Subject: Robot vacuum and mop for our station

Hello,

We sell cleaning appliances to families in flats, many of them with pets. We need a robot vacuum and mop to go with the service station that we already build. We plan 60,000 a year and aim at 80 euros ex works for the robot, without the station.

It must pass under sofas, so it may be 110 mm high at most, and turn round between chair legs 350 mm apart, so it may be 340 mm wide, soft bristles aside. People carry it between floors: 3.5 kg dry is the limit. It should drive at 0.25 m/s or faster, map the home in the dark too, stop at stairs, notice what it bumps into, and keep wet cloth off carpets.

We want 5,000 Pa of suction, at least 0.15 l of room for dust, and dried spots scrubbed off in a strip at least 200 mm wide. It needs 45 ml of water on board and must not drip when parked. Owners must be able to clear hair without tools and take the cloths off for washing.

It runs on 14.4 V and should last 1.8 hours on a charge at an average of 25 W. Our repair shops must be able to change the battery with a screwdriver, without opening the electronics.

The station is fixed. The robot backs into it, guided by a 38 kHz infrared beacon. It offers 19 V on two contacts, 67 mm apart between centres and 35 mm above the floor. Midway between them, at the same height, a nozzle refills the water through a valve 8 mm across. It also sucks the dust out from underneath the robot.

Please propose a design, with your choice of processes and suppliers.

# The design

**What the floor asks of it**

1. **Load cases.** I allow 3.1 kg dry and 0.2 kg of dust and water: 3.3 × 9.81 = 32 N. The hardest push is where the tyres just slip. With friction of 0.6 and all the weight on two wheels, that is 32 × 0.6 / 2 = 9.6 N a tyre, or 0.34 N m at a radius of 35 mm. A bump at 0.3 m/s brings ½ × 3.3 × 0.3² = 0.15 J.

2. **Round body, 303 mm across.** A square nose reaches corners, but at 340 mm wide its front corners sweep a circle of about 480 mm, and the chair legs stand 350 apart. The round body turns within about 314 mm. A side brush reaches 48 mm past the rim for the corners.

3. **Laser scanner on top.** A camera would save most of the 17 mm above the deck, but it needs light. The deck lies at 82 mm and the scanner's guard ends at 99.

**Sharing out the underside**

4. **Caster and battery in front, roller between the wheels, then bin, fan and pads.** A wider roller further forward would take the place of the battery and the caster. Between the wheel wells there is room for 139.5 mm of roller, its housing and its drive.

5. **Two spinning pads.** A dragged cloth rubs at the robot's 0.3 m/s. The rim of a 110 mm pad at 160 rpm moves at 0.9 m/s. Each disc floats on a spring: 0.61 N/mm × 2.6 mm = 1.6 N, and about 2 N with its own weight. At a mean radius of 39 mm and friction of 1 that asks for 0.08 N m; the drive gives 0.12. Pushed up 3 mm, the disc asks for 0.15, within the drive's peak of 0.4.

6. **Carpet sensor, no pad lift.** A lift needs another actuator, which the price speaks against. An ultrasonic sensor ahead of the roller tells the robot to stay off carpet while it wears pads.

**Grip**

7. **Sprung swing arms.** With the belly 10 mm above the floor, fixed wheels would hang free over a sill. Each arm drops its wheel 21 mm. The spring pulls 0.68 N/mm × 27 mm = 18 N on a 20 mm lever, which makes 18 × 20 / 54.5 = 7 N at the tyre. The robot's weight overcomes that on a flat floor, so the arms rest on their upper stops.

8. **Brushed motors and spur gears.** Three stages of 42 : 11 give 56 : 1. A 0.008 N m motor at 90 % a stage gives 0.32 N m, and 0.49 at its peak, so the tyres slip before it stalls. The price decides for two motor sizes, one gear module, and an arm that fits both sides.

9. **Steel where plastic teeth would not last.** At the peak the last pinion carries 0.49 / 0.0147 = 33 N on a 3.7 mm face. With a form factor of 0.3 that is 33 / (3.7 × 0.7 × 0.3) = 42 MPa, too much for acetal over a long life. This cluster gear is sintered steel on a bronze bush, and the wheel's gear is glass-filled nylon. The other cluster gears are acetal.

**Dirt, air and water**

10. **Floating roller with rubber vanes.** Bristles hold hair. The housing swings 2 mm down and 4 mm up, so the vanes follow the floor. The drive gives 0.037 N m at 1,300 rpm, or 2.1 N at the vane tips. Two finger latches free the guard, and the roller comes out.

11. **Short air path.** Air rises through a bellows and an elbow into the top of the bin's front, then passes the filter in its back wall, a duct and the fan. A rubber flap keeps dust in when the fan stops. It is 0.5 mm smaller than its opening all round, so that the station's suction can swing it outward. The bin lifts out from above.

12. **Peristaltic pump.** At rest its rollers pinch both tubes, so the tank cannot siphon. A standpipe vents the tank and leads an overfill to the left pad.

**Energy, senses and wiring**

13. **Four 18650 cells, 3,500 mAh.** 14.4 × 3.5 = 50 Wh, or 2.0 h at 25 W. Cells of 2,600 mAh would give 1.5 h, and cells of 3,200 mAh 1.84 h, only 2 % in hand before they age. The pack lies under the screwed front cover, and its lead has a loop long enough to unplug it there.

14. **One board over the front of the chassis.** It holds computer, controller, charger and motor drivers behind a 10 A fuse; all drives at their rating draw 6.6 A. Only like units share a kind of socket. The wheel leads reach the arms on their pivot line, where they only twist. Silicone hoses join valve, tank, pump and drip holes.

15. **Edges and bumps.** Four infrared sensors watch the front half of the rim. The front pair sits 31 mm ahead of the caster's roller, which is 0.1 s at full speed. Just after reversing, the caster still points ahead and leaves only 11 mm, so the robot must set off slowly. The bumper gives 3 mm, and switches at both shoulders feel it.

**Making 60,000 a year**

- Injection moulding for housings, covers, tank, bin and plastic gears. Most openings in the shell's walls lean 3° so that the mould halves shut on each other. Two slides shape the barbs on the side brush's gear.
- PC-ABS for chassis, shell and bumper; ABS for covers and ducts; glass-filled nylon for gear cases; acetal for latches, pivot caps and caster carrier.
- TPE moulded over wheel hubs, roller core and bristle tufts.
- Sintering for the two steel gears, with the bush seats reamed afterwards.
- Stamping for bumper spring and charging contacts; coiling for the other springs.
- Extrusion for the squeegee; die-cutting for foam, felt and rear windows.
- Reflow soldering for the board; selective soldering for its sockets, whose pins pass through it.
- Bought: motors, fan, scanner, pump, valve, battery pack, sensors, switches, bearings, filter, screws. The sockets are from JST and Molex; suppliers of the motors, fan, scanner, pump and battery pack are still to be chosen.

**Assembly and service**

1. Build the gearboxes, the roller module and the wheel modules.
2. Fit sensors, switches, bumper spring and caster to the chassis, then the side brush and mop drives and the loudspeaker.
3. Add wheel modules, springs and pods; from below, the roller module, pivot caps and rear strip.
4. Fit inlet duct, rear panel, pump, fan duct, fan, tank and hoses. Leak-test the water path.
5. Screw the board down and plug in all leads.
6. Close the shell, drawing the scanner's lead through it. Add scanner, guard and buttons; snap on the top cover.
7. Turn the robot over and fit battery, front cover, bumper, side brush and mops. Turn it back and drop in the bin and the lid.

Owners lift out the bin, open the guard, pull off the side brush and peel off the pads without tools. The battery is behind the side brush, the bumper's lower strip and the front cover, 12 screws in all.

**Check against the brief**

- Height 110 mm: met, 99.
- Width 340 mm and turning between legs: met, about 302 wide and 314 swept, or 333 with the side brush's soft arms.
- Mass 3.5 kg: 3.1 estimated, to be weighed.
- Speed 0.25 m/s: met, 0.30 (82 rpm × π × 70 mm).
- Mapping in the dark: the scanner brings its own light; to be tested.
- Stairs: to be tested going forward, missed in reverse. No cliff sensor watches the rear, so reversing toward an edge is a weak spot. Infrared sensors must watch the floor behind it too; where they fit beside the pads has to be worked out. The model below still lacks these sensors and a fan that reaches 5,000 Pa, and both hold up its release.
- Bumps: the switches feel them in front only, so in reverse a jump in the wheel motors' current reports them, which the controller reads from their drivers; this and the switching force to be tested. An edge 82 to 99 mm up meets the scanner's guard, which has no switch; whether the current shows that too must be settled before release, or the guard needs a switch.
- Carpet: to be tested. Without a pad lift, carpets are vacuumed only with the pads off.
- Suction 5,000 Pa: missed by the sum, and to be tested. The fan is bought to that rating, but its 46 mm impeller at 20,000 rpm has a tip speed of 48 m/s, and 1.2 × 48² is only 2.8 kPa. It must turn faster, at the cost of power and noise: √(5,000 / 1.2) = 65 m/s takes 27,000 rpm even without losses. The same wheel would then draw about 35 × (27 / 20)³ = 86 W, or 6 A, and the fan's socket carries 3 A. A lower wheel that moves less air, its speed and its power have to be worked out with the fan's maker.
- Dust 0.15 l: to be tested. The bin has about 0.19 inside (141 × 41 × 40 mm, less filter and lid), but only about 0.10 lies below the inlet. About 0.06 more lies above that on both sides of the flap (93 × 41 × 20 mm, less filter and lid), which makes 0.16 if dust piles up there before the suction fades.
- Mopped strip 200 mm: met in width, about 218 over the tufts, but a line about 3 mm wide between the pads stays unscrubbed, so the controller must lap each lane over the last by 115 mm, just over half. The suction mouth is narrower, so a strip on the left is wiped before it is vacuumed, unless a run without pads comes first. Scrubbing of dried spots: to be tested.
- Water 45 ml: met, about 55 (2,590 mm² × 22 mm, less draft), of which about 50 lie above the outlet to the pump and can be used. No drip when parked: to be tested. An overfill would wet the left pad at the station, so the buyer has to tell us how much it doses.
- Hair and pads without tools: met at the roller, the pads and the side brush. A screw would hold the brush more firmly, but owners would need a tool, so its hub snaps onto the shaft; its hold is to be tested. The caster's axle snaps in too; whether fingers can pull it out is open, and if not, it needs a grip.
- 14.4 V: met. 1.8 h at 25 W: to be tested. A new pack gives 14.4 × 3.5 / 25 = 2.0 h by its rating, and falls short once about a tenth of it is lost. At full power the fan alone draws 35 W, so full suction and full run time exclude each other.
- Battery change: met with a screwdriver, from below and with the board left closed in, but 12 screws make it slow.
- Station contacts and nozzle: met, at ±33.5 mm and on the centreline, 35 mm up. The valve is 8 mm across, and the charger steps the 19 V down. Docking by the beacon: to be tested.
- Emptying by the station: to be tested. Suction from below would press shut a flap that is larger than its opening. This one is 48 × 10.5 mm in an opening of 49 × 11.5, which leaves (49 − 48) / 2 = 0.5 mm at each side and as much above and below, so it swings both ways. Whether the station then lifts out what lies below the inlet, and the flap still keeps dust in on the move, has to be tested; if dust stays behind, the bin needs an outlet lower down. It also empties by hand.
- 80 euros: not costed; quotes for tools, mouldings and bought parts are needed before release. Brushed motors, shared gears and arms, and the missing pad lift serve it.

design.py (build123d, millimetres) builds the pieces and their assembly, and ends with product, the parts list, where each made piece names the folder of its shop programs. Its other words: bodies: what moves as one, the first standing still; joins: how the copies of a body hold; joints: a tree, each at 0 in the pose drawn; stops: copies that meet at the end of a range; couples: gears, screws, belts and cables; followers: pushed along until they touch; rolls: how it runs on the floor; springs: their two ends; cables: drawn only; order: each copy with the way it comes from, and how far; show: about six seconds of the product at work; along: threaded on before the wire is fixed; bends: pressed aside as the other moves; limbs: a latch, tab or flap that bends as part of its piece; yearly: how many are made in a year; spec: the ratings, loads, sizes and flows of such a product; drives: what moves each axis; tools: tool points with their payload. Part 1 of 5:

FILE: design.py
"""Robot vacuum and mop, 303 x 302 x 99. +y is forward, +x is its right side, z = 0 is the floor."""
import functools
import math

from build123d import *


# ---------------------------------------------------------------- sizes
WALL, INNER, THIN = 2.8, 2.2, 1.6  # chassis and shell; their wells, and covers
DRAFT, FINE, SHUT = 1, 0.6, 3  # usual draft; draft of ribs and of walls drawn from both sides; lean of edges at which the mould shuts on itself
COVE, ROOT = 0.9, 0.5  # radii of inside corners: between walls, and at the roots of ribs.
TINY, SMALL, MID, LONG = 1.9, 2.2, 2.6, 2.9  # thread-forming screws, which lock themselves
PILOT = {TINY: 1.5, SMALL: 1.7, MID: 2.0, LONG: 2.3}
CLEAR = {SMALL: 2.5, MID: 2.9, LONG: 3.3}

# Body
BUMPER_R, REAR_R, FRONT_R = 151.5, 151, 141
BELLY_Z, RIM_Z, NOSE_Z = 10, 14, 19  # underside: lowest face, rim and mop recess, floor over the front cover
LIP_Z = 16.8  # the shell's lip laps over the chassis's flange
RAMP_R = 131  # where the belly starts to rise to the rim
DECK_Z, TOP_Z = 82, 99  # deck height
LEDGE_R, LEDGE_Z = 135, 78.4  # step that the bumper's lip rides on
FRONT_WALL_Z, REAR_WALL_Z, SILL_Z = 46, 40, 22  # chassis rim
WAIST = (141, 1)  # where the rear wall runs in behind the bumper's ends
COVER_Y = 42  # rear edge of the front cover
BAY_X, BAY_Y = 85.7, -32  # roller bay
WELL_X, WELL_Y = (88, 124.5), (-45, 66)  # wheel wells
WELL_STEP = (110.5, -33.5)
RIM_SCREWS = [(-139.5, -13), (139.5, -13), (125.5, -63)]
SHELL_SCREWS = RIM_SCREWS + [(-93.5, -107.8), (93.5, -107.8), (-31, 93), (31, 93)]
SHELL_SEAT_Z, TOWER_Z = 28, 50
COVER_SCREWS = [(-43, 52), (43, 52), (-112.5, 59), (112.5, 59), (-31.5, 122), (47, 116.5)]
COVER_SEAT_Z = 15
STRIP_SCREWS = [(-82.3, -34.5), (0, -34.5), (82.3, -34.5)]
STRIP_Y, STRIP_SEAT_Z = (-54, -28.5), 12.4
LABEL = (-37.5, 37.5, 43.5, 83.5)
CLIFF_R, CLIFF_ANGLES, CLIFF_SIZE, CLIFF_Z = 137.5, (19, 71, 109, 161), (7.6, 29), (16.5, 25.7)
CLIFF_HOOK, CLIFF_SOCKET = (-2.7, -0.5, 16.4, 17.5), (-0.45, 2.45, -3, 3)  # across a cliff window, and along it
CARPET_AT, CARPET_D = (-37.5, 109.5), 15
CARPET_SCREW, CARPET_Z = (-44.5, 99.5), 24
BATTERY_BOX, BATTERY_Z = (-36, 36, 44.3, 83.3), (12, 52)
DOCK_NOTCH = [(-27, -160), (-27, -146.6), (-14, -146.6), (-11.5, -120.5), (11.5, -120.5), (14, -146.6), (27, -146.6), (27, -160)]

# Dark windows in the rear wall, for the docking receivers
REAR_WINDOW_X, REAR_WINDOW_R, REAR_WINDOW = 32.5, (149.8, 151.8), (-8.5, 8.5, -7, 7, 2)

# Bumper
BUMPER_END_Y, BUMPER_WALL, BUMPER_TRAVEL = 12, 2.5, 3
SKID_Z, SKID_R = (13.5, 15.3), (141, 150.3)  # lower strip
SKID_SCREW_R, SKID_SCREW_ANGLES = 147, (7.3, 50.6, 80.8, 99.2, 135.4, 172.7)
PEG_AT, PEG_W, PEG_FLANK, BUMPER_SWAY = (139.8, 24.6), 2.2, 35, 1.5  # forward stops: a pointed peg in a notch each side
LEAF_T, LEAF_Y, LEAF_Z, LEAF_SCREWS = 0.38, 141.1, (38, 48.38), [(-6, 135.5), (6, 135.5)]
EYE = (-22, 22, 58, 70.5)  # window of the docking receiver

# Gears: one module for every drive
MODULE, FACE, LEVEL, BACKLASH = 0.7, 3.7, 4.2, 0.08
GEAR_HUB_R, GEAR_GATE_R, THRUST_D, GATE_GROOVE = 3.4, 2.75, 4, (7.8, 0.4)  # a cluster gear is gated on its hub, outside the boss that it runs on
GEAR_BUSH, GEAR_BUSH_SEAT = (2.04, 3.02, 6), 3  # bore, outside and length; it runs on a 2 mm pin
PINION_T, WHEEL_T, BRUSH_T, SHIFT = 11, 42, 26, 0.3
ROLLER_PINION_T, ROLLER_T = 20, 30
STAGE = MODULE * (PINION_T + WHEEL_T) / 2
CASE_FLOOR, CASE_TOP = (-2.3, -0.5), 12.4  # measured from the output gear's lower face
CASE_R, MOTOR_END_R, LID_SCREW_Z = 17.4, 13.5, CASE_TOP + 0.2
SHAFT_D, SHAFT_END, SQUARE, SQUARE_L, SQUARE_CORNERS = 8, -12, 5.8, 4.5, 7.4
JOURNAL_D, LEAD_IN = 7.8, 0.3  # in an 8 mm bush, with room for the nylon to swell
MOTOR_SCREW_R, MOTOR_SEAT = 8, 1.5  # the motors' screws carry a locking patch
LONG_SHAFT, SHORT_SHAFT = 12, 7

# Wheels
TYRE_D, TYRE_X, TREAD_D, RIM_D, BLOCKS = 70, (90.5, 106), 66, 56, 20
AXLE_Y, AXLE_Z = -5.5, TYRE_D / 2
ARM_X, ARM_SLOPE, ARM_DROP = 109.1, 11.5, 24  # slope and drop
ARM_L = 3 * STAGE
PIVOT_Y = AXLE_Y + ARM_L * math.cos(math.radians(ARM_SLOPE))
PIVOT_Z = AXLE_Z + ARM_L * math.sin(math.radians(ARM_SLOPE))
SLEEVE_D, TRUNNION_D, HORN_R, HORN_D = 32, 6, 20.5, 4.4
SPRING_X, SPRING_POST_Y = 116, -38
POD_TOP, POD_SCREWS = 73.2, [(111, 72), (92, -51.5), (131, 36)]
POD_PILOTS, THRUST_X = [(87.7, -35), (87.7, 20), (100, -45.3), (124.8, -35), (123.3, 64.7)], (88.1, 124.6)
DROP_SWITCH_AT = (97, 69.5, 26.5)

# Roller
ROLLER_D, ROLLER_X, ROLLER_Y, VANES, VANE_TWIST = 36, (-75, 64.5), 18.5, 8, 45
ROLLER_Z = ROLLER_D / 2
HOOD_R, HOOD_X = 19, (-81.5, 67.5)
FLOAT_Y, FLOAT_Z, FLOAT_DROP, FLOAT_LIFT, FLOAT_ARMS = 66, 15.2, 2.5, 5, (-62.5, 52)  # the roller rides on the floor: 2 mm down, 4 up.
PIVOT_CAP_Y, PIVOT_CAP_Z = 74, (12.2, FLOAT_Z - 1.9, 14.1, 15.5)
SHELF_Z = (13.2, 15)
GUARD, GUARD_Z, MOUTH_Y = (-84, 67, -26.5, 41), (5, 7), (3.5, 33)
GUARD_NOSE_Z, GUARD_RIB_Y, GUARD_CATCH_Z = 10.5, -4.2, 20  # the ramp's top; the wall behind the roller
GUARD_MID, GUARD_PAD_PITCH, GUARD_PAD_Y = -5.25, 65.5, -12.5
LATCH_SPAN, LATCH_Y, LATCH_TRAVEL, LATCH_CUP = (14.75, 51.75), (-20, -6.5), 5, (27.75, 42.25)
DRIVE_X, ROLLER_GEAR_X = (67.5, 83.5), 73.3
ROLLER_DRIVE_SLOPE, ROLLER_CASE_SCREWS = 102, [(-16, 16), (40.8, 20.3)]
RISER, RISER_Z, FUNNEL_Y, FUNNEL_Z = (-36, 14, -8.5, 7.5), 34.2, (-1.5, -6.6), 22  # suction channel behind the roller
THROAT, THROAT_Z, THROAT_FOLD = (-34, 12, -7, 6), (RISER_Z + 1.8, 49), 2.8
INLET_Z, INLET_PLATE_Z, INLET_SCREWS = (THROAT_Z[1] + INNER, 63), 58.6, [(-8, 50), (12, 50)]

# Side brush
BRUSH_AT, BRUSH_HUB_D, BRUSH_HUB_Z, BRUSH_ARM_R, BRUSH_R = (90, 90), 26, (5.5, 12.5), 35.5, 72
DISH_R, DISH_Z, BRUSH_GEAR_Z, BRUSH_TRAIN = (22, 38), 13.8, 25, (185, 150, 255)  # gear train

# Mops
MOP_AT, PAD_D, PAD_T, MOP_DISC_D, MOP_CAP_D, MOP_SCREW_R, MOP_TURN = (55.5, -91), 110, 5, 106, 30, 11.25, -7
MOP_SQUARE, MOP_GEAR_Z, MOP_TRAIN = 11, 30.5, (-20, 60, 0)  # gear train
MOP_DROP, MOP_LIFT, MOP_SPRING_Z, MOP_FLANGE_D, MOP_TOWER_D = 1.5, 3, (2.7, 11), 17.7, 24.4  # each disc floats on a spring
DRIP_AT, OVERFLOW_AT, OVERFLOW_BORE = (57, -124.5), (-43, -119), 2  # all over the pads

# Caster
CASTER_Y, CASTER_WELL_D, CASTER_D, CASTER_TRAIL, CASTER_ROOF_Z = 109, 48, 45, 10, 29
CASTER_ROLLER_D, CASTER_ROLLER_W, CASTER_STEM_Z = 25, 20, 40

BIN_WELL, BIN_Z = (-77, 77, -58, -11.2), (30.2, 72.2)
THIN_FOAM, THICK_FOAM = (2, 1.3), (3, 2)  # gaskets: free, and squeezed
FILTER_X, FILTER_Z, FILTER_T = 32, (33.5, 69.5), 9
FAN_Y, FAN_Z, FAN_SCREWS = -97, (45, 65), [(26, -77), (-29, -112)]
DUCT_X, DUCT_END_Y, DUCT_SCREWS, FOOT_Z = 33.5, -117, [(-38, -66), (38, -66), (-22, -121.5), (22, -121.5)], 24
PUMP_Z, PUMP_SLEEVE, NIPPLE_D, NIPPLE_L, NIPPLE_BORE = 17, (15.8, 18.5, 9.5), 3.1, 6, 1.2
TANK_BOX, TANK_Z, TANK_SCREWS, TANK_PORTS = (-83, -35, -142, -70.5), (46, 71.5), [(-30, -122.5), (-60, -66)], [(-129, 50), (-134, 52)]
PUMP_AT, SPEAKER_AT, VALVE_END_Y = (42, -122.5), (58.5, -91), -134
PANEL_X, PANEL_TOP, PANEL_SCREWS, CONTACT_X, PORT_Z = 46, 68, [(-38, -138), (38, -138)], 33.5, 35
RECEIVER_X, RECEIVER_Z, RECEIVER_D, RECEIVER_Y = 29, 58, 8, (-144.8, -138.8)
SCANNER_Y, SCANNER_SCREW_R, TURRET_D, TURRET_SCREWS = 36, 29, 66, [(-23, 3), (23, 3), (-39, 46), (39, 46)]
TOP_HOOK_W, TOP_HOOK_X, TOP_HOOK_ANGLES = 8, 60, (35, 90, 145)
LID_R, LID_Z, LID_SEAM, LID_LIFT = 131.5, 76.2, (-5.4, -4.6), 70
SPEAKER_D, SPEAKER_T, SPEAKER_Z = 28, 5, LID_Z - WALL - 0.6
SCOOP_X, SCOOP_Y, SCOOP_Z = 20, -121, 71.6  # takes two fingers under the lid
MAGNET_D, MAGNET_T, MAGNETS = 10, 1.5, [(-95, -68), (95, -68)]
BOARD_Z, BOARD_SCREWS = 64, [(-11.5, 70), (31, 79), (38, 112), (-54, 108), (-62, 82), (0, 124), (77.5, 78.5)]  # the last on the side brush's gear case
BUTTONS, BUTTON_D = [(-14, 112), (14, 112)], 14
SIDES = (-1, 1)


# ---------------------------------------------------------------- sketch and feature helpers
def polar(r, degrees, about=(0, 0)):
    return about[0] + r * math.cos(math.radians(degrees)), about[1] + r * math.sin(math.radians(degrees))


def both(points):
    return [(side * x, y) for x, y in points for side in SIDES]


def placed(points, at):
    return [(x + at[0], y + at[1]) for x, y in points]


def discs(d, points=((0, 0),)):
    with BuildSketch() as sketch:
        with Locations(*points):
            Circle(d / 2)
    return sketch.sketch


def rect(x0, x1, y0, y1, r=0):
    with BuildSketch() as sketch:
        with Locations(((x0 + x1) / 2, (y0 + y1) / 2)):
            if r:
                RectangleRounded(abs(x1 - x0), abs(y1 - y0), r)
            else:
                Rectangle(abs(x1 - x0), abs(y1 - y0))
    return sketch.sketch


def shrunk(box, by):
    x0, x1, y0, y1, r = box
    return x0 + by, x1 - by, y0 + by, y1 - by, r - by


def outline(points, r=0):
    """A polygon; a third number in a point, or r, rounds the corner."""
    area = sum(a[0] * b[1] - a[1] * b[0] for a, b in zip(points, points[1:] + points[:1]))
    with BuildSketch() as sketch:
        Polygon(*[p[:2] for p in points[:: 1 if area > 0 else -1]], align=None)
        for p in points:
            if radius := p[2] if len(p) > 2 else r:
                fillet(sketch.vertices().sort_by_distance((p[0], p[1], 0))[0], radius)
    return sketch.sketch


def link(a, b, width):
    with BuildSketch() as sketch:
        with Locations(((a[0] + b[0]) / 2, (a[1] + b[1]) / 2)):
            SlotCenterToCenter(math.dist(a, b), width, rotation=math.degrees(math.atan2(b[1] - a[1], b[0] - a[0])))
    return sketch.sketch


def united(shapes):
    first, *rest = shapes
    return first + rest if rest else first


def mirrored(sketch):
    return sketch + sketch.mirror(Plane.YZ)


def corners_rounded(plan, points, r):
    with BuildSketch() as sketch:
        add(plan)
        fillet([sketch.vertices().sort_by_distance((x, y, 0))[0] for x, y in points], r)
    return sketch.sketch


def coved(plan):
    """The outline with its inside corners rounded."""
    return Sketch([Face(plan.face().outer_wire().offset_2d(COVE).offset_2d(-COVE))])


def drawn(sketch, z0, z1, draft=DRAFT, on=Plane.XY):
    """The sketch drawn from height z0 to z1 of a plane, narrowing by the draft."""
    solids = []
    for face in sketch.faces():
        face = face if face.normal_at().Z > 0 else -face
        solid = Solid.extrude(face, (0, 0, z1 - z0))
        if draft:
            sides = [f for f in solid.faces() if abs(f.normal_at().Z) < 0.5]
            solid = solid.draft(sides, Plane((0, 0, 0), z_dir=(0, 0, z1 - z0)), draft)
        solids.append(solid.moved(on.location * Location((0, 0, z0))))
    return solids


def edges_at(shape, z):
    return shape.edges().filter_by(lambda edge: all(abs((edge @ t).Z - z) < 0.01 for t in (0, 0.5, 1)))


def eased(solid, z, r):
    """The solid with its edges at that height rounded."""
    return solid.fillet(r, edges_at(solid, z))


def border_eased(solid, chosen, r):
    """The solid with the border of its chosen faces rounded."""
    faces = solid.faces().filter_by(chosen)
    return solid.fillet(r, [edge for edge in faces.edges() if sum(edge in face.edges() for face in faces) == 1])


def pad(sketch, z0, z1, draft=DRAFT, on=Plane.XY):
    add(drawn(sketch, z0, z1, draft, on))


def domed(sketch, z0, z1, r):
    """The sketch drawn from z0 to z1, and rounded there."""
    return [eased(solid, z1, r) for solid in drawn(sketch, z0, z1)]


def add_ribs(solids):
    """Each is rounded where it grows out of the piece."""
    add(solids)
    fillet(edges(Select.NEW), ROOT)


def pocket(sketch, z0, z1, draft=DRAFT, on=Plane.XY):
    add(drawn(sketch, z0, z1, draft, on), mode=Mode.SUBTRACT)


def holes(d, points, z0, z1, on=Plane.XY):
    pocket(discs(d, points), z0, z1, 0, on)


def deep_holes(d, points, mouth, end):
    """Moulded holes that are too deep to go without draft."""
    pocket(discs(d + 0.1, points), mouth, end, 0.5)


def turned(points, at=(0, 0), on=Plane.XY):
    """A solid of revolution about the plane's z axis, from (radius, height) points."""
    return Solid.revolve(Plane.XZ * outline(points).face(), 360, Axis.Z).moved(on.location * Location((*at, 0)))


def lead_in(d, points, mouth, way, on=Plane.XY):
    """Chamfers the mouths of holes that run up from there (way = 1), or down."""
    cone = [(0, mouth), (d / 2 + LEAD_IN, mouth), (d / 2 - 0.1, mouth + way * 2 * LEAD_IN), (0, mouth + way * 2 * LEAD_IN)]
    add([turned(cone, at, on) for at in points], mode=Mode.SUBTRACT)


def taper(height, draft=DRAFT):
    return height * math.tan(math.radians(draft))


ALONG_X = Plane.YZ  # sketches in (y, z), heights in x
ALONG_Y = Plane.XZ  # sketches in (x, z), heights in -y


# ---------------------------------------------------------------- gears and gear cases
def teeth(count, shift=0):
    """Involute spur teeth, 20 degrees; one tooth points along +x."""
    pitch, pressure = MODULE * count / 2, math.radians(20)
    base, root = pitch * math.cos(pressure), pitch - MODULE * (1.25 - shift)
    tip = pitch + MODULE * (shift + (0.9 if count == PINION_T else 1))
    thick = MODULE * (math.pi / 2 + 2 * shift * math.tan(pressure)) - BACKLASH

    def half(r):
        angle = math.acos(min(base / r, 1))
        return math.degrees(thick / (2 * pitch) + math.tan(pressure) - pressure - math.tan(angle) + angle)

    start, edges = max(base, root), []
    for k in range(count):
        mid = 360 * k / count
        for side in SIDES:
            edges.append(Edge.make_three_point_arc(*[polar(r, mid + side * half(r)) for r in (start, (start + tip) / 2, tip)]))
            if root < base:
                edges.append(Edge.make_line(polar(root, mid + side * half(root)), polar(base, mid + side * half(base))))
        edges.append(Edge.make_line(polar(tip, mid - half(tip)), polar(tip, mid + half(tip))))
        edges.append(Edge.make_line(polar(root, mid + half(root)), polar(root, mid + 360 / count - half(root))))
    return Face(Wire(edges))


def square_end(size, across_corners):
    return rect(-size / 2, size / 2, -size / 2, size / 2) & discs(across_corners)


def square_socket(mouth, floor):
    pocket(square_end(SQUARE + 0.12, SHAFT_D + 0.1), mouth, floor, 0.5)


def square_drive(root, end):
    section = square_end(SQUARE, SQUARE_CORNERS)
    pad(section, root, end + 0.5, 0)
    pad(section, end + 0.5, end, 35)


def shaft(d, end):
    add(turned([(0, -0.8), (d / 2, -0.8), (d / 2, end + 0.5), (SQUARE_CORNERS / 2, end), (0, end)]))


def ribbed_seat(d, mouth, floor):
    """For a bearing of that diameter: eight crush ribs take up the moulding's scatter."""
    ribs = united([link((0, 0), polar(d, 45 * k), 1.6) for k in range(8)])
    pocket(discs(d - 0.09) + (discs(d + 0.25) - ribs), mouth, floor, 0)
    lead_in(d, [(0, 0)], mouth, math.copysign(1, floor - mouth))


def web_recess(inner, outer, depth=2):
    return turned([(inner, FACE), (inner + 0.3, FACE - depth), (outer - 0.3, FACE - depth), (outer, FACE)])


def motor_pinion(d, foot, mouth, stop):
    """Pressed on the motor's knurled shaft until this meets the floor of the bore."""
    with BuildPart() as part:
        pad(teeth(PINION_T, SHIFT), foot, FACE, 0)
        holes(d - 0.04, [(0, 0)], mouth, stop)
        lead_in(d - 0.04, [(0, 0)], mouth, math.copysign(1, stop - mouth))
    return part.part


LONG_STOP, SHORT_STOP = CASE_FLOOR[0] + LONG_SHAFT - 2 * LEVEL, CASE_TOP + THIN - SHORT_SHAFT - 2 * LEVEL


def make_long_pinion():
    return motor_pinion(2.3, FACE - 8, FACE - 8, LONG_STOP)


def make_short_pinion():
    return motor_pinion(2, SHORT_STOP - 1.2, FACE, SHORT_STOP)


def cluster(pinion, shift):
    with BuildPart() as part:
        pad(teeth(WHEEL_T, -SHIFT), 0, FACE, 0)
        pad(teeth(pinion, shift), -LEVEL, 0, 0)
        add(web_recess(GEAR_HUB_R, 11.8), mode=Mode.SUBTRACT)
        if pinion > PINION_T:
            add(turned([(2.4, -LEVEL), (2.6, -1), (4.3, -1), (4.5, -LEVEL)]), mode=Mode.SUBTRACT)
        holes(2.1, [(0, 0)], -LEVEL, FACE)  # runs on a 2 mm pin
        lead_in(2.1, [(0, 0)], -LEVEL, 1)
    return part.part


def make_cluster_gear():
    return cluster(PINION_T, SHIFT)


def make_roller_cluster_gear():
    return cluster(ROLLER_PINION_T, 0)


def make_wheel_cluster_gear():
    """Drives a wheel's last stage, where acetal teeth would not last: sintered steel, on a bronze bush."""
    with BuildPart() as part:
        pad(teeth(WHEEL_T, -SHIFT), 0, FACE, 0)
        pad(teeth(PINION_T, SHIFT), -LEVEL, 0, 0)
        add(web_recess(GEAR_HUB_R, 11.8, 0.9), mode=Mode.SUBTRACT)
        holes(GEAR_BUSH_SEAT, [(0, 0)], -LEVEL, FACE)  # reamed; the bush is pressed in
        lead_in(GEAR_BUSH_SEAT, [(0, 0)], -LEVEL, 1)
    return part.part


def output_gear(count, d):
    """Gear and shaft in one; the square end drives a wheel, a mop or the side brush, so their screws or barbs carry no torque."""
    end = SHAFT_END - SQUARE_L
    with BuildPart() as part:
        pad(teeth(count, -SHIFT), 0, FACE, 0)
        pad(discs(10.4), 0, -0.8, 0)  # bears on the inner ring
        shaft(d, SHAFT_END)
        square_drive(SHAFT_END, end)
        if count == WHEEL_T:
            add(web_recess(4.5, 11.8), mode=Mode.SUBTRACT)
        pocket(discs(4), FACE, -7)
        if count == WHEEL_T:
            holes(PILOT[MID], [(0, 0)], end, -7)
    return part.part


def make_output_gear():
    return output_gear(WHEEL_T, SHAFT_D + 0.02)  # pressed into two ball bearings


def make_wheel_gear():
    """The output gear's shape in glass-filled nylon, for the wheels' torque."""
    return make_output_gear()


BRUSH_SNAP_D, BRUSH_SNAP_L = 4.6, 1.5  # hole in the brush hub's floor, and that floor's thickness


def make_brush_gear():
    """Runs in a bush; its split end snaps through the brush hub's floor, and lets go when the brush is pulled."""
    end, r = SHAFT_END - SQUARE_L, BRUSH_SNAP_D / 2
    catch = end - BRUSH_SNAP_L
    barbs = turned([(0, end + 1), (r - 0.1, end + 1), (r - 0.1, catch + 0.1), (r + 0.25, catch - 0.4), (r + 0.25, catch - 0.8), (r - 0.6, catch - 2), (0, catch - 2)])
    with BuildPart() as part:
        add(output_gear(BRUSH_T, JOURNAL_D))
        add(barbs & drawn(rect(-3, 3, -1.4, 1.4), catch - 3, end + 2, 0)[0])
        pocket(rect(-1, 1, -5, 5), catch - 3, SHAFT_END + 1, FINE)
    return part.part


def make_roller_gear():
    with BuildPart() as part:
        pad(teeth(ROLLER_T), 0, FACE, 0)
        pad(discs(10.4), 0, -0.8, 0)
        shaft(SHAFT_D + 0.02, -6)
        square_drive(-6, -9.4)  # drives the roller
        add(web_recess(3.4, 8), mode=Mode.SUBTRACT)
        pad(discs(3.5), FACE, 9.8, FINE)  # runs in the cover
        pocket(discs(3), -9.4, 0.5, FINE)
    return part.part


class Train:
    """Axes of a spur train, from the output to the motor; stages are (driven teeth, driving teeth)."""

    def __init__(self, stages, directions, out_r=CASE_R):
        self.stages, self.directions, self.axes = stages, directions, [(0, 0)]
        for pair, way in zip(stages, directions):
            self.axes.append(polar(MODULE * sum(pair) / 2, way, self.axes[-1]))
        self.radii = [out_r, *[CASE_R] * (len(stages) - 1), MOTOR_END_R]
        self.motor, self.pins = self.axes[-1], self.axes[1:-1]
        self.motor_screws = [polar(MOTOR_SCREW_R, directions[-1] + turn, self.motor) for turn in (-90, 90)]
        self.ratio = math.prod(driven / driving for driven, driving in stages)
        self.lid_screws, self.feet = [], []

    def beside(self, stage, distance):
        """A point beside the middle of a stage, to its left if the distance is positive."""
        a, b = self.axes[stage : stage + 2]
        return polar(distance, self.directions[stage] + 90, ((a[0] + b[0]) / 2, (a[1] + b[1]) / 2))

    def gears(self, turn=0):
        """The place of each gear, with its teeth in the gaps of the one before."""
        places = [Location((0, 0, 0), turn)]
        for k, ((driven, driving), way) in enumerate(zip(self.stages, self.directions), 1):
            turn = way + 180 + (180 - (turn - way) * driven) / driving
            places.append(Location((*self.axes[k], LEVEL * min(k, len(self.stages) - 1)), turn))
        return places

    def plan(self, inset=0):
        return united([discs(2 * (r - inset), [at]) for at, r in zip(self.axes, self.radii)])

    def with_ears(self, points, width=6.8):
        near = lambda p: min(zip(self.axes, self.radii), key=lambda axis: math.dist(axis[0], p) - axis[1])[0]
        return coved(self.plan() + [link(p, near(p), width) for p in points])


THREE_STAGES = [(WHEEL_T, PINION_T)] * 3
ARM = Train(THREE_STAGES, (0, 0, 0))
ARM.lid_screws = [ARM.beside(0, 17.2), ARM.beside(0, -17.2), ARM.beside(1, 17.2), ARM.beside(1, -17.2)]
HORNS = [(ARM_L, side * HORN_R) for side in SIDES]  # the upper one takes the spring, the lower one is the stop


def mop_train(side):
    train = Train(THREE_STAGES, [90 + side * (way - 90) for way in MOP_TRAIN])
    train.lid_screws = [train.beside(0, -side * 17.2), polar(19.6, 90 + side * 25), train.beside(1, -side * 17.2)]
    train.feet = [polar(21.5, 90 + side * 127), polar(21.5, 90 - side * 190, train.axes[1]), polar(21.5, 90 - side * 15, train.axes[2])]
    return train


MOP = {side: mop_train(side) for side in SIDES}
BRUSH = Train([(BRUSH_T, PINION_T), *THREE_STAGES[1:]], BRUSH_TRAIN, 11.8)
BRUSH.lid_screws = [polar(19.6, -80, BRUSH.axes[1]), BRUSH.beside(1, -17.2), BRUSH.beside(2, -17.2)]
BRUSH.feet = [polar(16, -35), polar(20, -45, BRUSH.motor), polar(21.5, 165, BRUSH.axes[2])]
ROLLER = Train([(ROLLER_T, ROLLER_PINION_T), (WHEEL_T, PINION_T)], [ROLLER_DRIVE_SLOPE] * 2, 13.5)


def gear_tub(train, bush=False):
    """Lower half of a three-stage gear case, with the output's bearing seats and the pins' holes."""
    under, floor = CASE_FLOOR
    with BuildPart() as part:
        pad(train.with_ears(train.lid_screws), under, CASE_TOP)
        for at, r in zip(train.axes, train.radii):
            add(turned([(0, CASE_TOP), (r - THIN, CASE_TOP), (r - THIN - taper(CASE_TOP - floor), floor, COVE), (0, floor)], at), mode=Mode.SUBTRACT)
        pad(discs(5.4, train.pins[1:]), floor, LEVEL - 0.2)
        pad(discs(5.4, train.pins[:1]), floor, -0.2, 0)
        if bush:
            pad(discs(15.4), under, -10.8)
            ribbed_seat(12, -10.8, floor)
        else:
            add(turned([(0, under + 1), (11.5, under + 1), (11.5, under), (9.9, under, COVE), (9.9 - taper(11.8 + under), -11.8), (0, -11.8)]))
            ribbed_seat(16, floor, -5.8)  # two 688 bearings; the output's screw keeps them on the shoulder between them
            ribbed_seat(16, -11.8, -6.8)
            holes(14, [(0, 0)], -6.8, -5.8)
        pad(discs(5.4, train.pins[:1]), under, under - 0.8)  # the pins are shut in at both ends
        holes(1.98, train.pins[:1], under + 0.2, 0)
        holes(1.98, train.pins[1:], -0.3, LEVEL)
        lead_in(1.98, train.pins[:1], -0.2, -1)
        lead_in(1.98, train.pins[1:], LEVEL - 0.2, -1)
        pocket(discs(8.4, train.lid_screws) - train.plan(0.9), CASE_TOP - 1.2, CASE_TOP, 0)  # room for the cover's sunk screw seats, outside the wall
        deep_holes(PILOT[SMALL], train.lid_screws, CASE_TOP, under)
        if train.feet:
            pad(train.with_ears(train.feet, 6) - train.plan(1), under, floor)
            holes(CLEAR[SMALL], train.feet, under, floor)
    return part.part


def thrust_bosses(pins, face, proud):
    """A cluster gear runs on a cover's boss; the groove round it clears the vestige of the gear's gate."""
    inner, outer, floor = THRUST_D / 2, GATE_GROOVE[0] / 2, face + GATE_GROOVE[1]
    pad(discs(THRUST_D, pins), face, face - proud, 0)
    for at in pins:
        add(turned([(inner, face), (inner + 0.1, floor), (outer - 0.1, floor), (outer, face)], at), mode=Mode.SUBTRACT)


def gate_recess(at, face):
    """Clears the vestige of the gate on a motor pinion's end."""
    d, depth = GATE_GROOVE
    pocket(discs(d, [at]), face, face + depth, 10)


def gear_cover(train):
    with BuildPart() as part:
        pad(train.with_ears(train.lid_screws), CASE_TOP, CASE_TOP + THIN, 0)
        pad(discs(5.2, train.pins[:1]), CASE_TOP, LEVEL + FACE + 0.7)
        pad(discs(THRUST_D, train.pins[:1]), LEVEL + FACE + 0.7, LEVEL + FACE + 0.2, 0)
        pad(discs(3.6), CASE_TOP, CASE_TOP - 0.3, 0)
        thrust_bosses(train.pins[1:], CASE_TOP, 0.15)
        holes(2.04, train.pins[:1], LEVEL, CASE_TOP)
        pad(discs(4.6, train.pins[1:]), CASE_TOP + THIN, CASE_TOP + THIN + 0.8)
        holes(2.04, train.pins[1:], LEVEL, CASE_TOP + THIN - 0.2)
        lead_in(2.04, train.pins[:1], LEVEL + FACE + 0.2, 1)
        lead_in(2.04, train.pins[1:], CASE_TOP - 0.15, 1)
        pad(discs(5.8, train.lid_screws), CASE_TOP, CASE_TOP - 1.2, 0)
        holes(4.6, train.lid_screws, LID_SCREW_Z, CASE_TOP + THIN)
        holes(CLEAR[SMALL], train.lid_screws, LEVEL, CASE_TOP + THIN)
    return part.part


def motor_lid(train):
    with BuildPart() as part:
        add(gear_cover(train))
        holes(6.5, [train.motor], CASE_TOP, CASE_TOP + THIN)  # centres the motor's boss
        holes(2.8, train.motor_screws, CASE_TOP, CASE_TOP + THIN)
        holes(5.4, train.motor_screws, CASE_TOP, CASE_TOP + THIN - MOTOR_SEAT)
    return part.part


def make_left_mop_case():
    return gear_tub(MOP[-1])


def make_right_mop_case():
    return gear_tub(MOP[1])


def make_left_mop_case_lid():
    return motor_lid(MOP[-1])


def make_right_mop_case_lid():
    """Its collar holds the loudspeaker up under the shell's opening, so that the shell carries no lead."""
    at, top, rim = (SPEAKER_AT[0] - MOP_AT[0], SPEAKER_AT[1] - MOP_AT[1]), CASE_TOP + THIN, SPEAKER_Z - 1.2 - MOP_GEAR_Z
    with BuildPart() as part:
        add(motor_lid(MOP[1]))
        pad(discs(SPEAKER_D + 2.4, [at]) - discs(SPEAKER_D - 2, [at]) - Pos(at) * rect(-3, 3, 0, 20), top, rim, FINE)
        fillet([edge for edge in edges_at(part.part, top).filter_by(GeomType.CIRCLE) if math.dist(tuple(edge.arc_center)[:2], at) < 0.01], ROOT)
        add(turned([(0, rim), (SPEAKER_D / 2, rim), (11, rim - 1.4), (0, rim - 1.4)], at), mode=Mode.SUBTRACT)
    return part.part


def make_brush_case():
    return gear_tub(BRUSH, bush=True)


BRUSH_POST, BRUSH_POST_TOP = [(BOARD_SCREWS[-1][0] - BRUSH_AT[0], BOARD_SCREWS[-1][1] - BRUSH_AT[1])], BOARD_Z - BRUSH_GEAR_Z


def make_brush_case_lid():
    """Its post carries a corner of the board."""
    with BuildPart() as part:
        add(motor_lid(BRUSH))
        pad(discs(6.8, BRUSH_POST), CASE_TOP + 1, BRUSH_POST_TOP)
        pocket(discs(4, BRUSH_POST), CASE_TOP, BRUSH_POST_TOP - 8.5)
        holes(PILOT[MID], BRUSH_POST, BRUSH_POST_TOP - 7, BRUSH_POST_TOP)
    return part.part


# ---------------------------------------------------------------- wheel modules
SLEEVE_END = WELL_X[0] - 4 - ARM_X


def make_swing_arm():
    """Gear case and swing arm in one, the same for both sides; its motor sleeve is the inner pivot."""
    under, floor = CASE_FLOOR
    root, horns = discs(SLEEVE_D + 0.4, [ARM.motor]), [link(ARM.motor, horn, HORN_D) for horn in HORNS]
    with BuildPart() as part:
        add(gear_tub(ARM))
        pad(root + horns - ARM.plan(1), under, floor)
        pad(root, under, SLEEVE_END)
        pad(discs(HORN_D, HORNS), under, 10, 0.75)
        pad(united(horns), under, -17.5, 0.75)
        pad(united([link(ARM.motor, polar(17.5, a, ARM.motor), 2) for a in (135, 180, 225)]), under, THRUST_X[0] - ARM_X, 0.75)  # their ends take the inward thrust
        add(domed(discs(28.6, [ARM.motor]), SLEEVE_END, under, COVE), mode=Mode.SUBTRACT)
        holes(10.1, [ARM.motor], under, floor)
        holes(2.8, ARM.motor_screws, under, floor)
        holes(5.4, ARM.motor_screws, under + MOTOR_SEAT, floor)
    return part.part


def make_arm_cover():
    with BuildPart() as part:
        add(gear_cover(ARM))
        pad(discs(9, [ARM.motor]), CASE_TOP + THIN, THRUST_X[1] - ARM_X, 0)  # takes the outward thrust
        pad(discs(TRUNNION_D, [ARM.motor]), CASE_TOP + THIN, CASE_TOP + 7.5, 0.5)  # outer pivot
        pocket(discs(2.6, [ARM.motor]), CASE_TOP, CASE_TOP + 6)
        gate_recess(ARM.motor, CASE_TOP)
    return part.part


WHEEL_W = TYRE_X[1] - TYRE_X[0]
WHEEL_SEAT = ARM_X + SHAFT_END - SQUARE_L - TYRE_X[0]  # the shaft's end, from the wheel's inner face


def make_wheel_hub():
    rim, web, top = RIM_D / 2, 2.4, WHEEL_SEAT + SQUARE_L - 0.05
    with BuildPart() as part:
        add(turned([(0, 0.6), (rim - 3, 0.6), (rim - 2.9, 0), (rim - 0.1, 0), (rim, WHEEL_W / 2), (rim - 0.1, WHEEL_W), (rim - 1.7, WHEEL_W), (rim - 2, web, COVE), (5.25, web, COVE), (5.1, top), (0, top)]))
        pad(united([link((0, 0), polar(rim - 1.5, 60 * k), 1.5) for k in range(6)]), 2, 5)  # spokes
        square_socket(top, WHEEL_SEAT)
        holes(CLEAR[MID], [(0, 0)], 0, WHEEL_SEAT)
    return part.part


def make_tyre():
    """Two rows of staggered blocks, moulded over the hub."""
    rim, half = RIM_D / 2, WHEEL_W / 2
    gap = outline([(TREAD_D / 2, -1.5), (TYRE_D / 2 + 1, -2.1), (TYRE_D / 2 + 1, 2.1), (TREAD_D / 2, 1.5)])
    with BuildPart() as part:
        add(turned([(rim - 0.1, 0), (TYRE_D / 2 - 0.15, 0), (TYRE_D / 2, half), (TYRE_D / 2 - 0.15, WHEEL_W), (rim - 0.1, WHEEL_W), (rim, half)]))
        for edge, stagger in ((0, 0), (WHEEL_W, 0.5)):
            pocket(united([Rot(0, 0, 360 * (k + stagger) / BLOCKS) * gap for k in range(BLOCKS)]), edge, half, FINE)
    return part.part


def well_plan(by=0):
    (x0, x1), (y0, y1) = WELL_X, WELL_Y
    return outline([(x0 - by, y0 - by, 1.5 + by), (x1 + by, y0 - by, 1.5 + by), (x1 + by, y1 - 3 + by * 0.4), (x1 - 3 + by * 0.4, y1 + by), (x0 - by, y1 + by, 1.5 + by)])


SADDLES = [rect(WELL_X[0] - 4, WELL_X[0], PIVOT_Y - 4.5, PIVOT_Y + 18.5), rect(WELL_X[1], WELL_X[1] + 4, PIVOT_Y - 6, PIVOT_Y + 6)]


def pivot_bores():
    at = [(PIVOT_Y, PIVOT_Z)]
    return drawn(discs(SLEEVE_D, at), WELL_X[0] - 6, WELL_X[0] + 2, 0, ALONG_X) + drawn(discs(TRUNNION_D + 0.2, at), WELL_X[1] - 2, WELL_X[1] + 6, 0, ALONG_X)


def pod_body(by):
    """The wheel pod's outside (by = 0) or a face inside it."""
    y0, y1 = WELL_Y[0] - 6, WELL_Y[1] + 6
    side = outline([(y0, 30), (y1, 30), (y1, 60 - by), (y1 - 18 - by * 0.4, POD_TOP - by, 12 - by), (y0, POD_TOP - by)])
    body = drawn(well_plan(2.3 - by), PIVOT_Z - by, POD_TOP + 1)[0] & drawn(side, 80, 135, 0, ALONG_X)[0]
    return border_eased(body, lambda face: face.normal_at().Z > 0.3, COVE + 2 - by)


def make_right_wheel_pod():
    """Keeps dust out of the body, and closes the arm's two pivot saddles."""
    stop, roof = AXLE_Z + CASE_R, POD_TOP - 2
    beam = outline([(-50, stop), (AXLE_Y + 1, stop), (AXLE_Y + 1.5, stop + 6.5), (38, POD_TOP - 5), (40, POD_TOP - 1), (-50, POD_TOP - 1)])
    section = Pos(109.75, 0) * mirrored(outline([(0, stop), (1.25 - taper(roof - stop, FINE), stop), (1.25, roof, COVE), (2.5, roof), (2.5, roof + 1), (0, roof + 1)]))
    with BuildPart() as part:
        add(pod_body(0))
        pad(united([link(p, (106, min(max(p[1], -30), 50)), 7) if p[0] > 120 else link(p, (p[0], 0), 7) for p in POD_SCREWS]) - well_plan(1), PIVOT_Z, PIVOT_Z + 2, 0)
        pad(SADDLES[0], PIVOT_Z, PIVOT_Z + 18.5)
        pad(SADDLES[1], PIVOT_Z, PIVOT_Z + 5.5)
        add(pod_body(2), mode=Mode.SUBTRACT)
        add(drawn(section, -40, 1 - WELL_Y[0], 0, ALONG_Y)[0] & drawn(beam, 100, 120, 0, ALONG_X)[0])  # the arm's upper stop, which also stiffens the roof
        add([rib & pod_body(1) for rib in drawn(discs(3.4, POD_PILOTS), POD_TOP, PIVOT_Z, FINE)])
        pad(discs(2.8, POD_PILOTS) & well_plan(0.25), PIVOT_Z, PIVOT_Z - 3, 6)  # pilots, which enter the well and line up the saddles
        add(pivot_bores(), mode=Mode.SUBTRACT)
        holes(CLEAR[MID], POD_SCREWS, PIVOT_Z, PIVOT_Z + 2)
    return part.part


def make_left_wheel_pod():
    with BuildPart() as part:
        add(mirror(make_right_wheel_pod(), Plane.YZ, mode=Mode.PRIVATE))
    return part.part


# ---------------------------------------------------------------- mops
MOP_SCREWS = [polar(MOP_SCREW_R, 90 * k) for k in range(4)]
MOP_SHAFT_Z = MOP_GEAR_Z + SHAFT_END - SQUARE_L
DIAMOND, PAD_HOLE, BACKING_HOLE = Rot(0, 0, 45), MOP_CAP_D + 0.2, MOP_CAP_D + 1.2  # the backing clears the cap's gate


MOP_FLANGE_Z = MOP_SPRING_Z[1] + 1.2
MOP_CEILING_Z, MOP_STEM_Z = MOP_FLANGE_Z + MOP_DROP, 3.8


def splined(by):
    """The stem's flange with its four splines (by = 0), or an outline so far round it."""
    return discs(MOP_FLANGE_D + 2 * by) + [link((0, 0), polar(9.4, 45 + 90 * k), 2 + 2 * by) for k in range(4)]


def make_mop_disc():
    """Its hub slides on the stem's splines, and water drips through its windows."""
    r, top = MOP_DISC_D / 2, MOP_CEILING_Z + THIN
    window = (discs(76) - discs(52)) & outline([(4, 0), polar(60, 24, (4, 0)), polar(60, -24, (4, 0))])
    with BuildPart() as part:
        add(turned([(0, PAD_T), (r, PAD_T), (r - 0.1, PAD_T + 3.6), (r - 1.4, PAD_T + 3.6), (r - 1.6, PAD_T + 1.8), (0, PAD_T + 1.8)]))
        pad(united([link(polar(8, 30 + 60 * k), polar(r - 1.2, 30 + 60 * k), 1.2) for k in range(6)]), PAD_T + 1, PAD_T + 3, 0)
        pad(splined(MOP_TOWER_D / 2 - 10.4), PAD_T + 1, top)
        pad(discs(5, MOP_SCREWS), PAD_T + 1, RIM_Z - MOP_LIFT - 0.6)
        pocket(united([Rot(0, 0, 60 * k) * window for k in range(6)]), PAD_T, PAD_T + 2, 0)
        pocket(splined(0.22), PAD_T, MOP_CEILING_Z, 0.5)
        holes(11, [(0, 0)], MOP_CEILING_Z, top)
        holes(PILOT[SMALL], MOP_SCREWS, PAD_T, RIM_Z)
    return part.part


def make_mop_cap():
    """Centres the pad; the spring stands in its hollow."""
    r, seat = MOP_CAP_D / 2, MOP_SPRING_Z[0]
    with BuildPart() as part:
        add(turned([(6.75, 1.6), (r - 0.05, 1.6, 0.4), (r, PAD_T), (7.8, PAD_T), (7.75, seat), (6.75, seat)]))
        holes(5.4, MOP_SCREWS, 1.6, 3.2)
        holes(CLEAR[SMALL], MOP_SCREWS, 3, PAD_T)
    return part.part


def make_mop_stem():
    top, seat = MOP_GEAR_Z + SHAFT_END - 0.05, MOP_SPRING_Z[1]
    with BuildPart() as part:
        pad(splined(0) - rect(MOP_FLANGE_D / 2 - 0.35, 12, -4, 4), MOP_FLANGE_Z, PAD_T + MOP_LIFT, 0.5)  # a flat for the gate
        pocket(discs(15.7), PAD_T + MOP_LIFT, seat)
        pad(DIAMOND * square_end(MOP_SQUARE, 13), seat, MOP_STEM_Z, FINE)
        pad(discs(10.5), MOP_FLANGE_Z, top, FINE)
        square_socket(top, MOP_SHAFT_Z)
        pocket(discs(6), MOP_STEM_Z, MOP_SHAFT_Z - THIN, 0.5)
        holes(CLEAR[MID], [(0, 0)], 9, MOP_SHAFT_Z)
    return part.part


def make_stem_plug():
    with BuildPart() as part:
        add(turned([(0, 0), (2.8, 0), (3.15, 0.3), (3.15, 2.6), (2.8, 3), (1.8, 3), (1.8, 1.2), (0, 1.2)]))
    return part.part


def make_pad_backing():
    with BuildPart() as part:
        with BuildSketch():
            Circle(PAD_D / 2 - 1)
            Circle(BACKING_HOLE / 2, mode=Mode.SUBTRACT)
        extrude(amount=1)
    return part.part


def make_pad_pile():
    """Looped microfibre: rows of tufts, and a fringe."""
    pitch, r, hole = 3.7, PAD_D / 2, PAD_HOLE / 2
    spots = [((i + j % 2 / 2) * pitch, j * pitch * 0.866) for i in range(-16, 17) for j in range(-18, 19)]
    spots = [Location(p) for p in spots if hole + 1.8 < math.hypot(*p) < r - 1.9]
    tip, flank, foot = Solid.make_cone(0.9, 1.75, 2).faces().sort_by(Axis.Z)
    fringe = [polar(r + (1.8 if k % 3 == 1 else -0.1), k * 360 / 216) for k in range(216)]
    cloth = Solid.extrude(Pos(0, 0, 2) * (outline(fringe) - discs(2 * hole)).face(), (0, 0, PAD_T - 3))
    under, *rest = cloth.faces().sort_by(Axis.Z)
    under = Face(under.outer_wire(), [*under.inner_wires(), *[at * foot.outer_wire() for at in spots]])
    with BuildPart() as part:
        add(Solid(Shell([under, *rest, *[at * face for at in spots for face in (tip, flank)]])), clean=False)
    return part.part


# ---------------------------------------------------------------- side brush
BRUSH_SHAFT_Z = BRUSH_GEAR_Z + SHAFT_END - SQUARE_L
BRUSH_ARM_W, BRUSH_PEG_R, FELT_D = 6, 9.5, (JOURNAL_D, 15)
BRUSH_ARMS = [Rot(0, 0, 90 + 120 * k) for k in range(3)]


def hub_hollows():
    return united([arm * ((discs(22) - discs(13)) & outline([(0, 0), polar(20, 48), polar(20, 96)])) for arm in BRUSH_ARMS])


def make_brush_hub():
    r, (z0, z1) = BRUSH_HUB_D / 2, BRUSH_HUB_Z
    seat = outline([(6, -3.2), (r + 1, -3.2), (r + 1, 9), (8.5, 3.4), (6, 3.2)])
    pegs = [polar(BRUSH_PEG_R, 90 + 120 * k) for k in range(3)]
    with BuildPart() as part:
        add(turned([(0, z0 - 0.9), (r - 1, z0 - 0.9, 1.5), (r, z1 - 3), (r, z1 - 1.5), (5.5, z1 - 1.5), (5.4, z1), (0, z1)]))
        pocket(united([arm * seat for arm in BRUSH_ARMS]), z0 - 1, 8.5)
        pocket(hub_hollows(), z1, z0 + 1)
        pocket(square_end(SQUARE + 0.05, SHAFT_D), z1, BRUSH_SHAFT_Z, 0)
        holes(6.4, [(0, 0)], z0 - 1, BRUSH_SHAFT_Z - 1.5)
        holes(BRUSH_SNAP_D, [(0, 0)], z0, BRUSH_SHAFT_Z)  # the gear's barbs snap through
        holes(3, pegs, 8, z1)
    return part.part


def make_felt_washer():
    """Keeps hair out of the bush."""
    with BuildPart() as part:
        pad(discs(FELT_D[1]) - discs(FELT_D[0]), 0, 1.5, 0)
    return part.part


TUFT_SLOPE = 7.5


def make_bristle_tuft():
    root, tip = (BRUSH_ARM_R - 8, 4.9), (BRUSH_R, 0.8)
    bend = root[0] + (root[1] - 0.9) / math.tan(math.radians(TUFT_SLOPE))
    side = outline([(root[0], root[1] - 0.9), (bend, 0, 100), (tip[0], 0), (tip[0], 2 * tip[1]), (bend + 1.5, 2 * tip[1], 100), (root[0], root[1] + 0.9)])
    with BuildPart() as part:
        pad(side, -5, 5, 0, ALONG_Y)
        add(drawn(outline([(root[0], -2), (BRUSH_ARM_R + 2, -2), (tip[0], -4.2), (tip[0], 4.2), (BRUSH_ARM_R + 2, 2), (root[0], 2)]), 0, 8, 0), mode=Mode.INTERSECT)
        pocket(united([outline([(BRUSH_ARM_R + 8, y / 2), (tip[0] + 1, y - 0.12), (tip[0] + 1, y + 0.12)]) for y in (-2.5, -0.8, 0.8, 2.5)]), 0, 8, 0)  # strands
    return part.part


def make_brush_arm():
    """Soft arm, moulded over the root of its tuft."""
    side = outline([(6.6, 5.3), (13, 5.3), (BRUSH_ARM_R, 2.3), (BRUSH_ARM_R, 6), (13.5, 8.5), (6.6, 8.5)])
    with BuildPart() as part:
        pad(side, -BRUSH_ARM_W / 2, BRUSH_ARM_W / 2, 0, ALONG_Y)
        add(turned([(0, 8.5), (1.5, 8.5), (1.5, 11), (2, 11), (1.2, 12.3), (0, 12.3)], (BRUSH_PEG_R, 0)))  # barbed peg
        add(make_bristle_tuft(), mode=Mode.SUBTRACT)
    return part.part


# ---------------------------------------------------------------- caster
CASTER_AXLE_Z, CASTER_RIM_Z = CASTER_ROLLER_D / 2, 25.5


def caster_bowl(by):
    r = CASTER_D / 2 - by
    return turned([(0, 7 + by), (8, 7 + by, 40), (r - 0.2, 10.5 + by, 4 - by), (r, CASTER_RIM_Z + by), (0, CASTER_RIM_Z + by)])


def caster_hood(by):
    w = CASTER_ROLLER_W / 2 + 0.6 + by
    top = CASTER_ROLLER_D + 0.8 + by
    return eased(drawn(rect(-w, w, -30, 3.3 + by, 2 + by), 5, top)[0], top, COVE)


def make_caster_carrier():
    at, z = -CASTER_TRAIL, CASTER_AXLE_Z
    slot = rect(-1.3 + at, 1.3 + at, 5, z) + discs(3, [(at, z)]) + outline([(at - 2.4, 5), (at + 2.4, 5), (at + 2.4, 9), (at + 1.3, 10.6), (at - 1.3, 10.6), (at - 2.4, 9)])
    with BuildPart() as part:
        add(caster_hood(THIN))
        pad(rect(-16, 16, at - 3.4, at + 3.4), 5, z + 3.2)
        add(turned([(0, 7.5), (8, 7.5), (CASTER_D / 2 - 1, 12), (CASTER_D / 2 - 0.8, 30), (0, 30)]), mode=Mode.INTERSECT)
        add(caster_bowl(0) - caster_bowl(THIN))
        fillet(part.edges(Select.NEW).filter_by(lambda edge: edge.center().Y > at + 3.6), COVE)  # where the hood meets the bowl's floor
        pad(discs(9.4), 27, CASTER_ROOF_Z, 0)  # thrust collar and stem
        pad(discs(6), CASTER_ROOF_Z, CASTER_STEM_Z + 0.2, 0.5)
        add(caster_hood(0), mode=Mode.SUBTRACT)
        pocket(slot, -14.3, 14.3, 0, ALONG_X)  # the axle snaps in
        holes(PILOT[MID], [(0, 0)], 27, CASTER_STEM_Z + 1)
    return part.part


def make_caster_roller():
    r, w = CASTER_ROLLER_D / 2, CASTER_ROLLER_W / 2
    with BuildPart() as part:
        with BuildSketch(Plane.XZ):
            with BuildLine():
                ThreePointArc((r - 2.6, -w), (r, 0), (r - 2.6, w))
                Polyline((r - 2.6, w), (r - 4.1, w), (r - 4.4, 1), (3.3, 1), (3.1, w + 0.2), (1.66, w + 0.2), (1.56, 0), (1.66, -w - 0.2), (3.1, -w - 0.2), (3.3, -1), (r - 4.4, -1), (r - 4.1, -w), (r - 2.6, -w))
            make_face()
        revolve(axis=Axis.Z)
    return part.part


# ---------------------------------------------------------------- roller module
CORE_R, SLEEVE_R, NOSE_X = (9.9, 8.65), 11.5, 66.8
ROLLER_AT = (ROLLER_Y, ROLLER_Z)
IDLE_X = (-81.3, -76.4, -75.2)  # idle cap: outer face, flange, inner face
HOOK_Y = (-17.5, -11)
CORE_SKIN = [(CORE_R[0], ROLLER_X[0]), (CORE_R[1], ROLLER_X[1] - 1.7), (SLEEVE_R - 0.3, ROLLER_X[1] - 1.2)]

def make_roller_core():
    """Along z, from the idle end."""
    x0, x1 = ROLLER_X
    big, small = CORE_R
    with BuildPart() as part:
        add(turned([*CORE_SKIN, (SLEEVE_R, x1 - 1.2), (SLEEVE_R, x1), (5.6, x1), (5.5, NOSE_X), (0, NOSE_X), (0, x1 - 3.4), (5, x1 - 3.4), (5.1, x1 - 1.8), (small - 1.8, x1 - 1.8), (big - 1.8, x0)]))
        pocket(square_end(SQUARE + 0.08, SHAFT_D), NOSE_X, x1 - 1.9, 0)
    return part.part


def make_roller_sleeve():
    """Spiral rubber vanes, moulded over the core."""
    x0, x1 = ROLLER_X[0], ROLLER_X[1] - 1.2
    tip, edges = ROLLER_D / 2, []
    for k in range(VANES):
        a = 360 * k / VANES
        foot0, foot1 = polar(SLEEVE_R, a - 7), polar(SLEEVE_R, a + 7)
        tip0, tip1 = polar(tip - 0.8, a - 2.8), polar(tip - 0.8, a + 2.8)
        edges += [Edge.make_line(foot0, tip0), Edge.make_three_point_arc(tip0, polar(tip, a), tip1), Edge.make_line(tip1, foot1)]
        edges.append(Edge.make_three_point_arc(foot1, polar(SLEEVE_R, a + 180 / VANES), polar(SLEEVE_R, a + 360 / VANES - 7)))
    with BuildPart() as part:
        add(Solid.extrude_linear_with_rotation(Pos(0, 0, x0) * Face(Wire(edges)), (0, 0, x0), (0, 0, x1 - x0), VANE_TWIST))
        add(turned([(0, x0), *CORE_SKIN, (0, x1)]), mode=Mode.SUBTRACT)
    return part.part


def make_roller_plug():
    """Welded into the core's idle end."""
    x0, bore = ROLLER_X[0], CORE_R[0] - 1.8
    with BuildPart() as part:
        add(turned([(0, x0), (bore + 0.03, x0), (bore - 0.03, x0 + 6.5), (bore - 0.4, x0 + 7), (bore - 1.7, x0 + 7), (bore - 1.8, x0 + 1.6), (3.3, x0 + 1.6), (3.2, x0 + 9), (0, x0 + 9)]))
        pocket(rect(bore - 0.5, bore + 2, -5, 5), x0 + 7, x0, FINE)  # a flat for the gate
        holes(2.96, [(0, 0)], x0, x0 + 7.5)
        lead_in(2.96, [(0, 0)], x0, 1)
    return part.part


def make_idle_cap():
    """Carries the idle bearing, and shields it from hair."""
    outer, flange, inner = IDLE_X
    with BuildPart() as part:
        pad(discs(20), flange, inner, 0)
        pad(rect(-6, 6, -6, 6, 2), flange, outer, FINE)
        holes(6.97, [(0, 0)], inner - 3.2, inner)
        holes(5, [(0, 0)], outer + 1.2, inner)
        lead_in(6.97, [(0, 0)], inner, -1)
    return part.part


def hood_section(by):
    """Across the hood, in (y, z): its inside (by = 0) or a face further out."""
    r, foot = HOOD_R + by, GUARD_Z[1] - (not by)
    lean = taper(ROLLER_Z - foot, 1.5)
    return discs(2 * r, [ROLLER_AT]) - rect(-9, 50, -9, ROLLER_Z) + outline([(ROLLER_Y - r - lean, foot), (ROLLER_Y + r + lean, foot), (ROLLER_Y + r, ROLLER_Z), (ROLLER_Y - r, ROLLER_Z)])


def hood_body(by):
    """The hood, the funnel along its back, and the riser that this leads to."""
    x0, x1 = HOOD_X[0] + 1.8 - by, HOOD_X[1] - 1.8 + by
    (t0, t1, back, front), (shallow, deep) = RISER, FUNNEL_Y
    plan = outline([(x0 - 1, 10), (x0 - 1, shallow - by), (t0, deep - by), (t1, deep - by), (x1 + 1, shallow - by), (x1 + 1, 10)])
    roof = outline([(x0 - 1, 0), (x0 - 1, FUNNEL_Z + by), (t0, RISER_Z - 0.5 + by), (t1, RISER_Z - 0.5 + by), (x1 + 1, FUNNEL_Z + by), (x1 + 1, 0)])
    funnel = drawn(plan, 10, 40, FINE)[0] & drawn(roof, -20, 20, 0, ALONG_Y)[0]
    hood = (drawn(hood_section(by), x0 - 1, x1 + 1, 0, ALONG_X)[0] + funnel) & drawn(rect(x0, x1, -12, 50), 5, 60, FINE)[0]
    return hood + drawn(rect(t0 - by, t1 + by, back - by, front + by, 1.5 + by), 10, RISER_Z + by, FINE)[0]


def under_guard(by, start=0):
    """All that lies under the ramp at the guard's front edge, or under a face so far above it; the ramp may start further forward."""
    y0, y1 = MOUTH_Y[1] + start, GUARD[3] + start
    ramp = outline([(y0, 0), (y0, GUARD_Z[0] + by), (y1, GUARD_NOSE_Z + by), (y1 + 2, GUARD_NOSE_Z + by), (y1 + 2, 0)])
    return drawn(ramp, -100, 100, 0, ALONG_X)[0]


def latch_x(side, d0, d1):
    return GUARD_MID + side * d0, GUARD_MID + side * d1


def guard_hooks(y0, y1, more=0):
    return united([rect(x - 4 - more, x + 4 + more, y0, y1) for x in FLOAT_ARMS])


def hood_notches():
    """For the idle cap, and for the roller's nose."""
    (x0, x1), (y, z) = HOOD_X, ROLLER_AT
    flared = lambda half, top: outline([(y - half, top), (y - half - taper(top - 5, SHUT), 5), (y + half + taper(top - 5, SHUT), 5), (y + half, top)])
    idle, nose = flared(5.95, z + 6.05), discs(13, [ROLLER_AT]) + flared(6.5, z)
    return drawn(idle, x0 - 2, x0 + 3, 0, ALONG_X) + drawn(nose, x1 - 3, x1 + 2, 0, ALONG_X)


LUGS, LUG_Y = (-45, 35), BAY_Y + 0.8
LUG_Z = round(SHELF_Z[0] + (FLOAT_Y - LUG_Y) * math.sin(math.radians(FLOAT_DROP)), 2)
ROLLER_PILOTS = [(12, 9), (-13, 7)]  # from the roller's axis
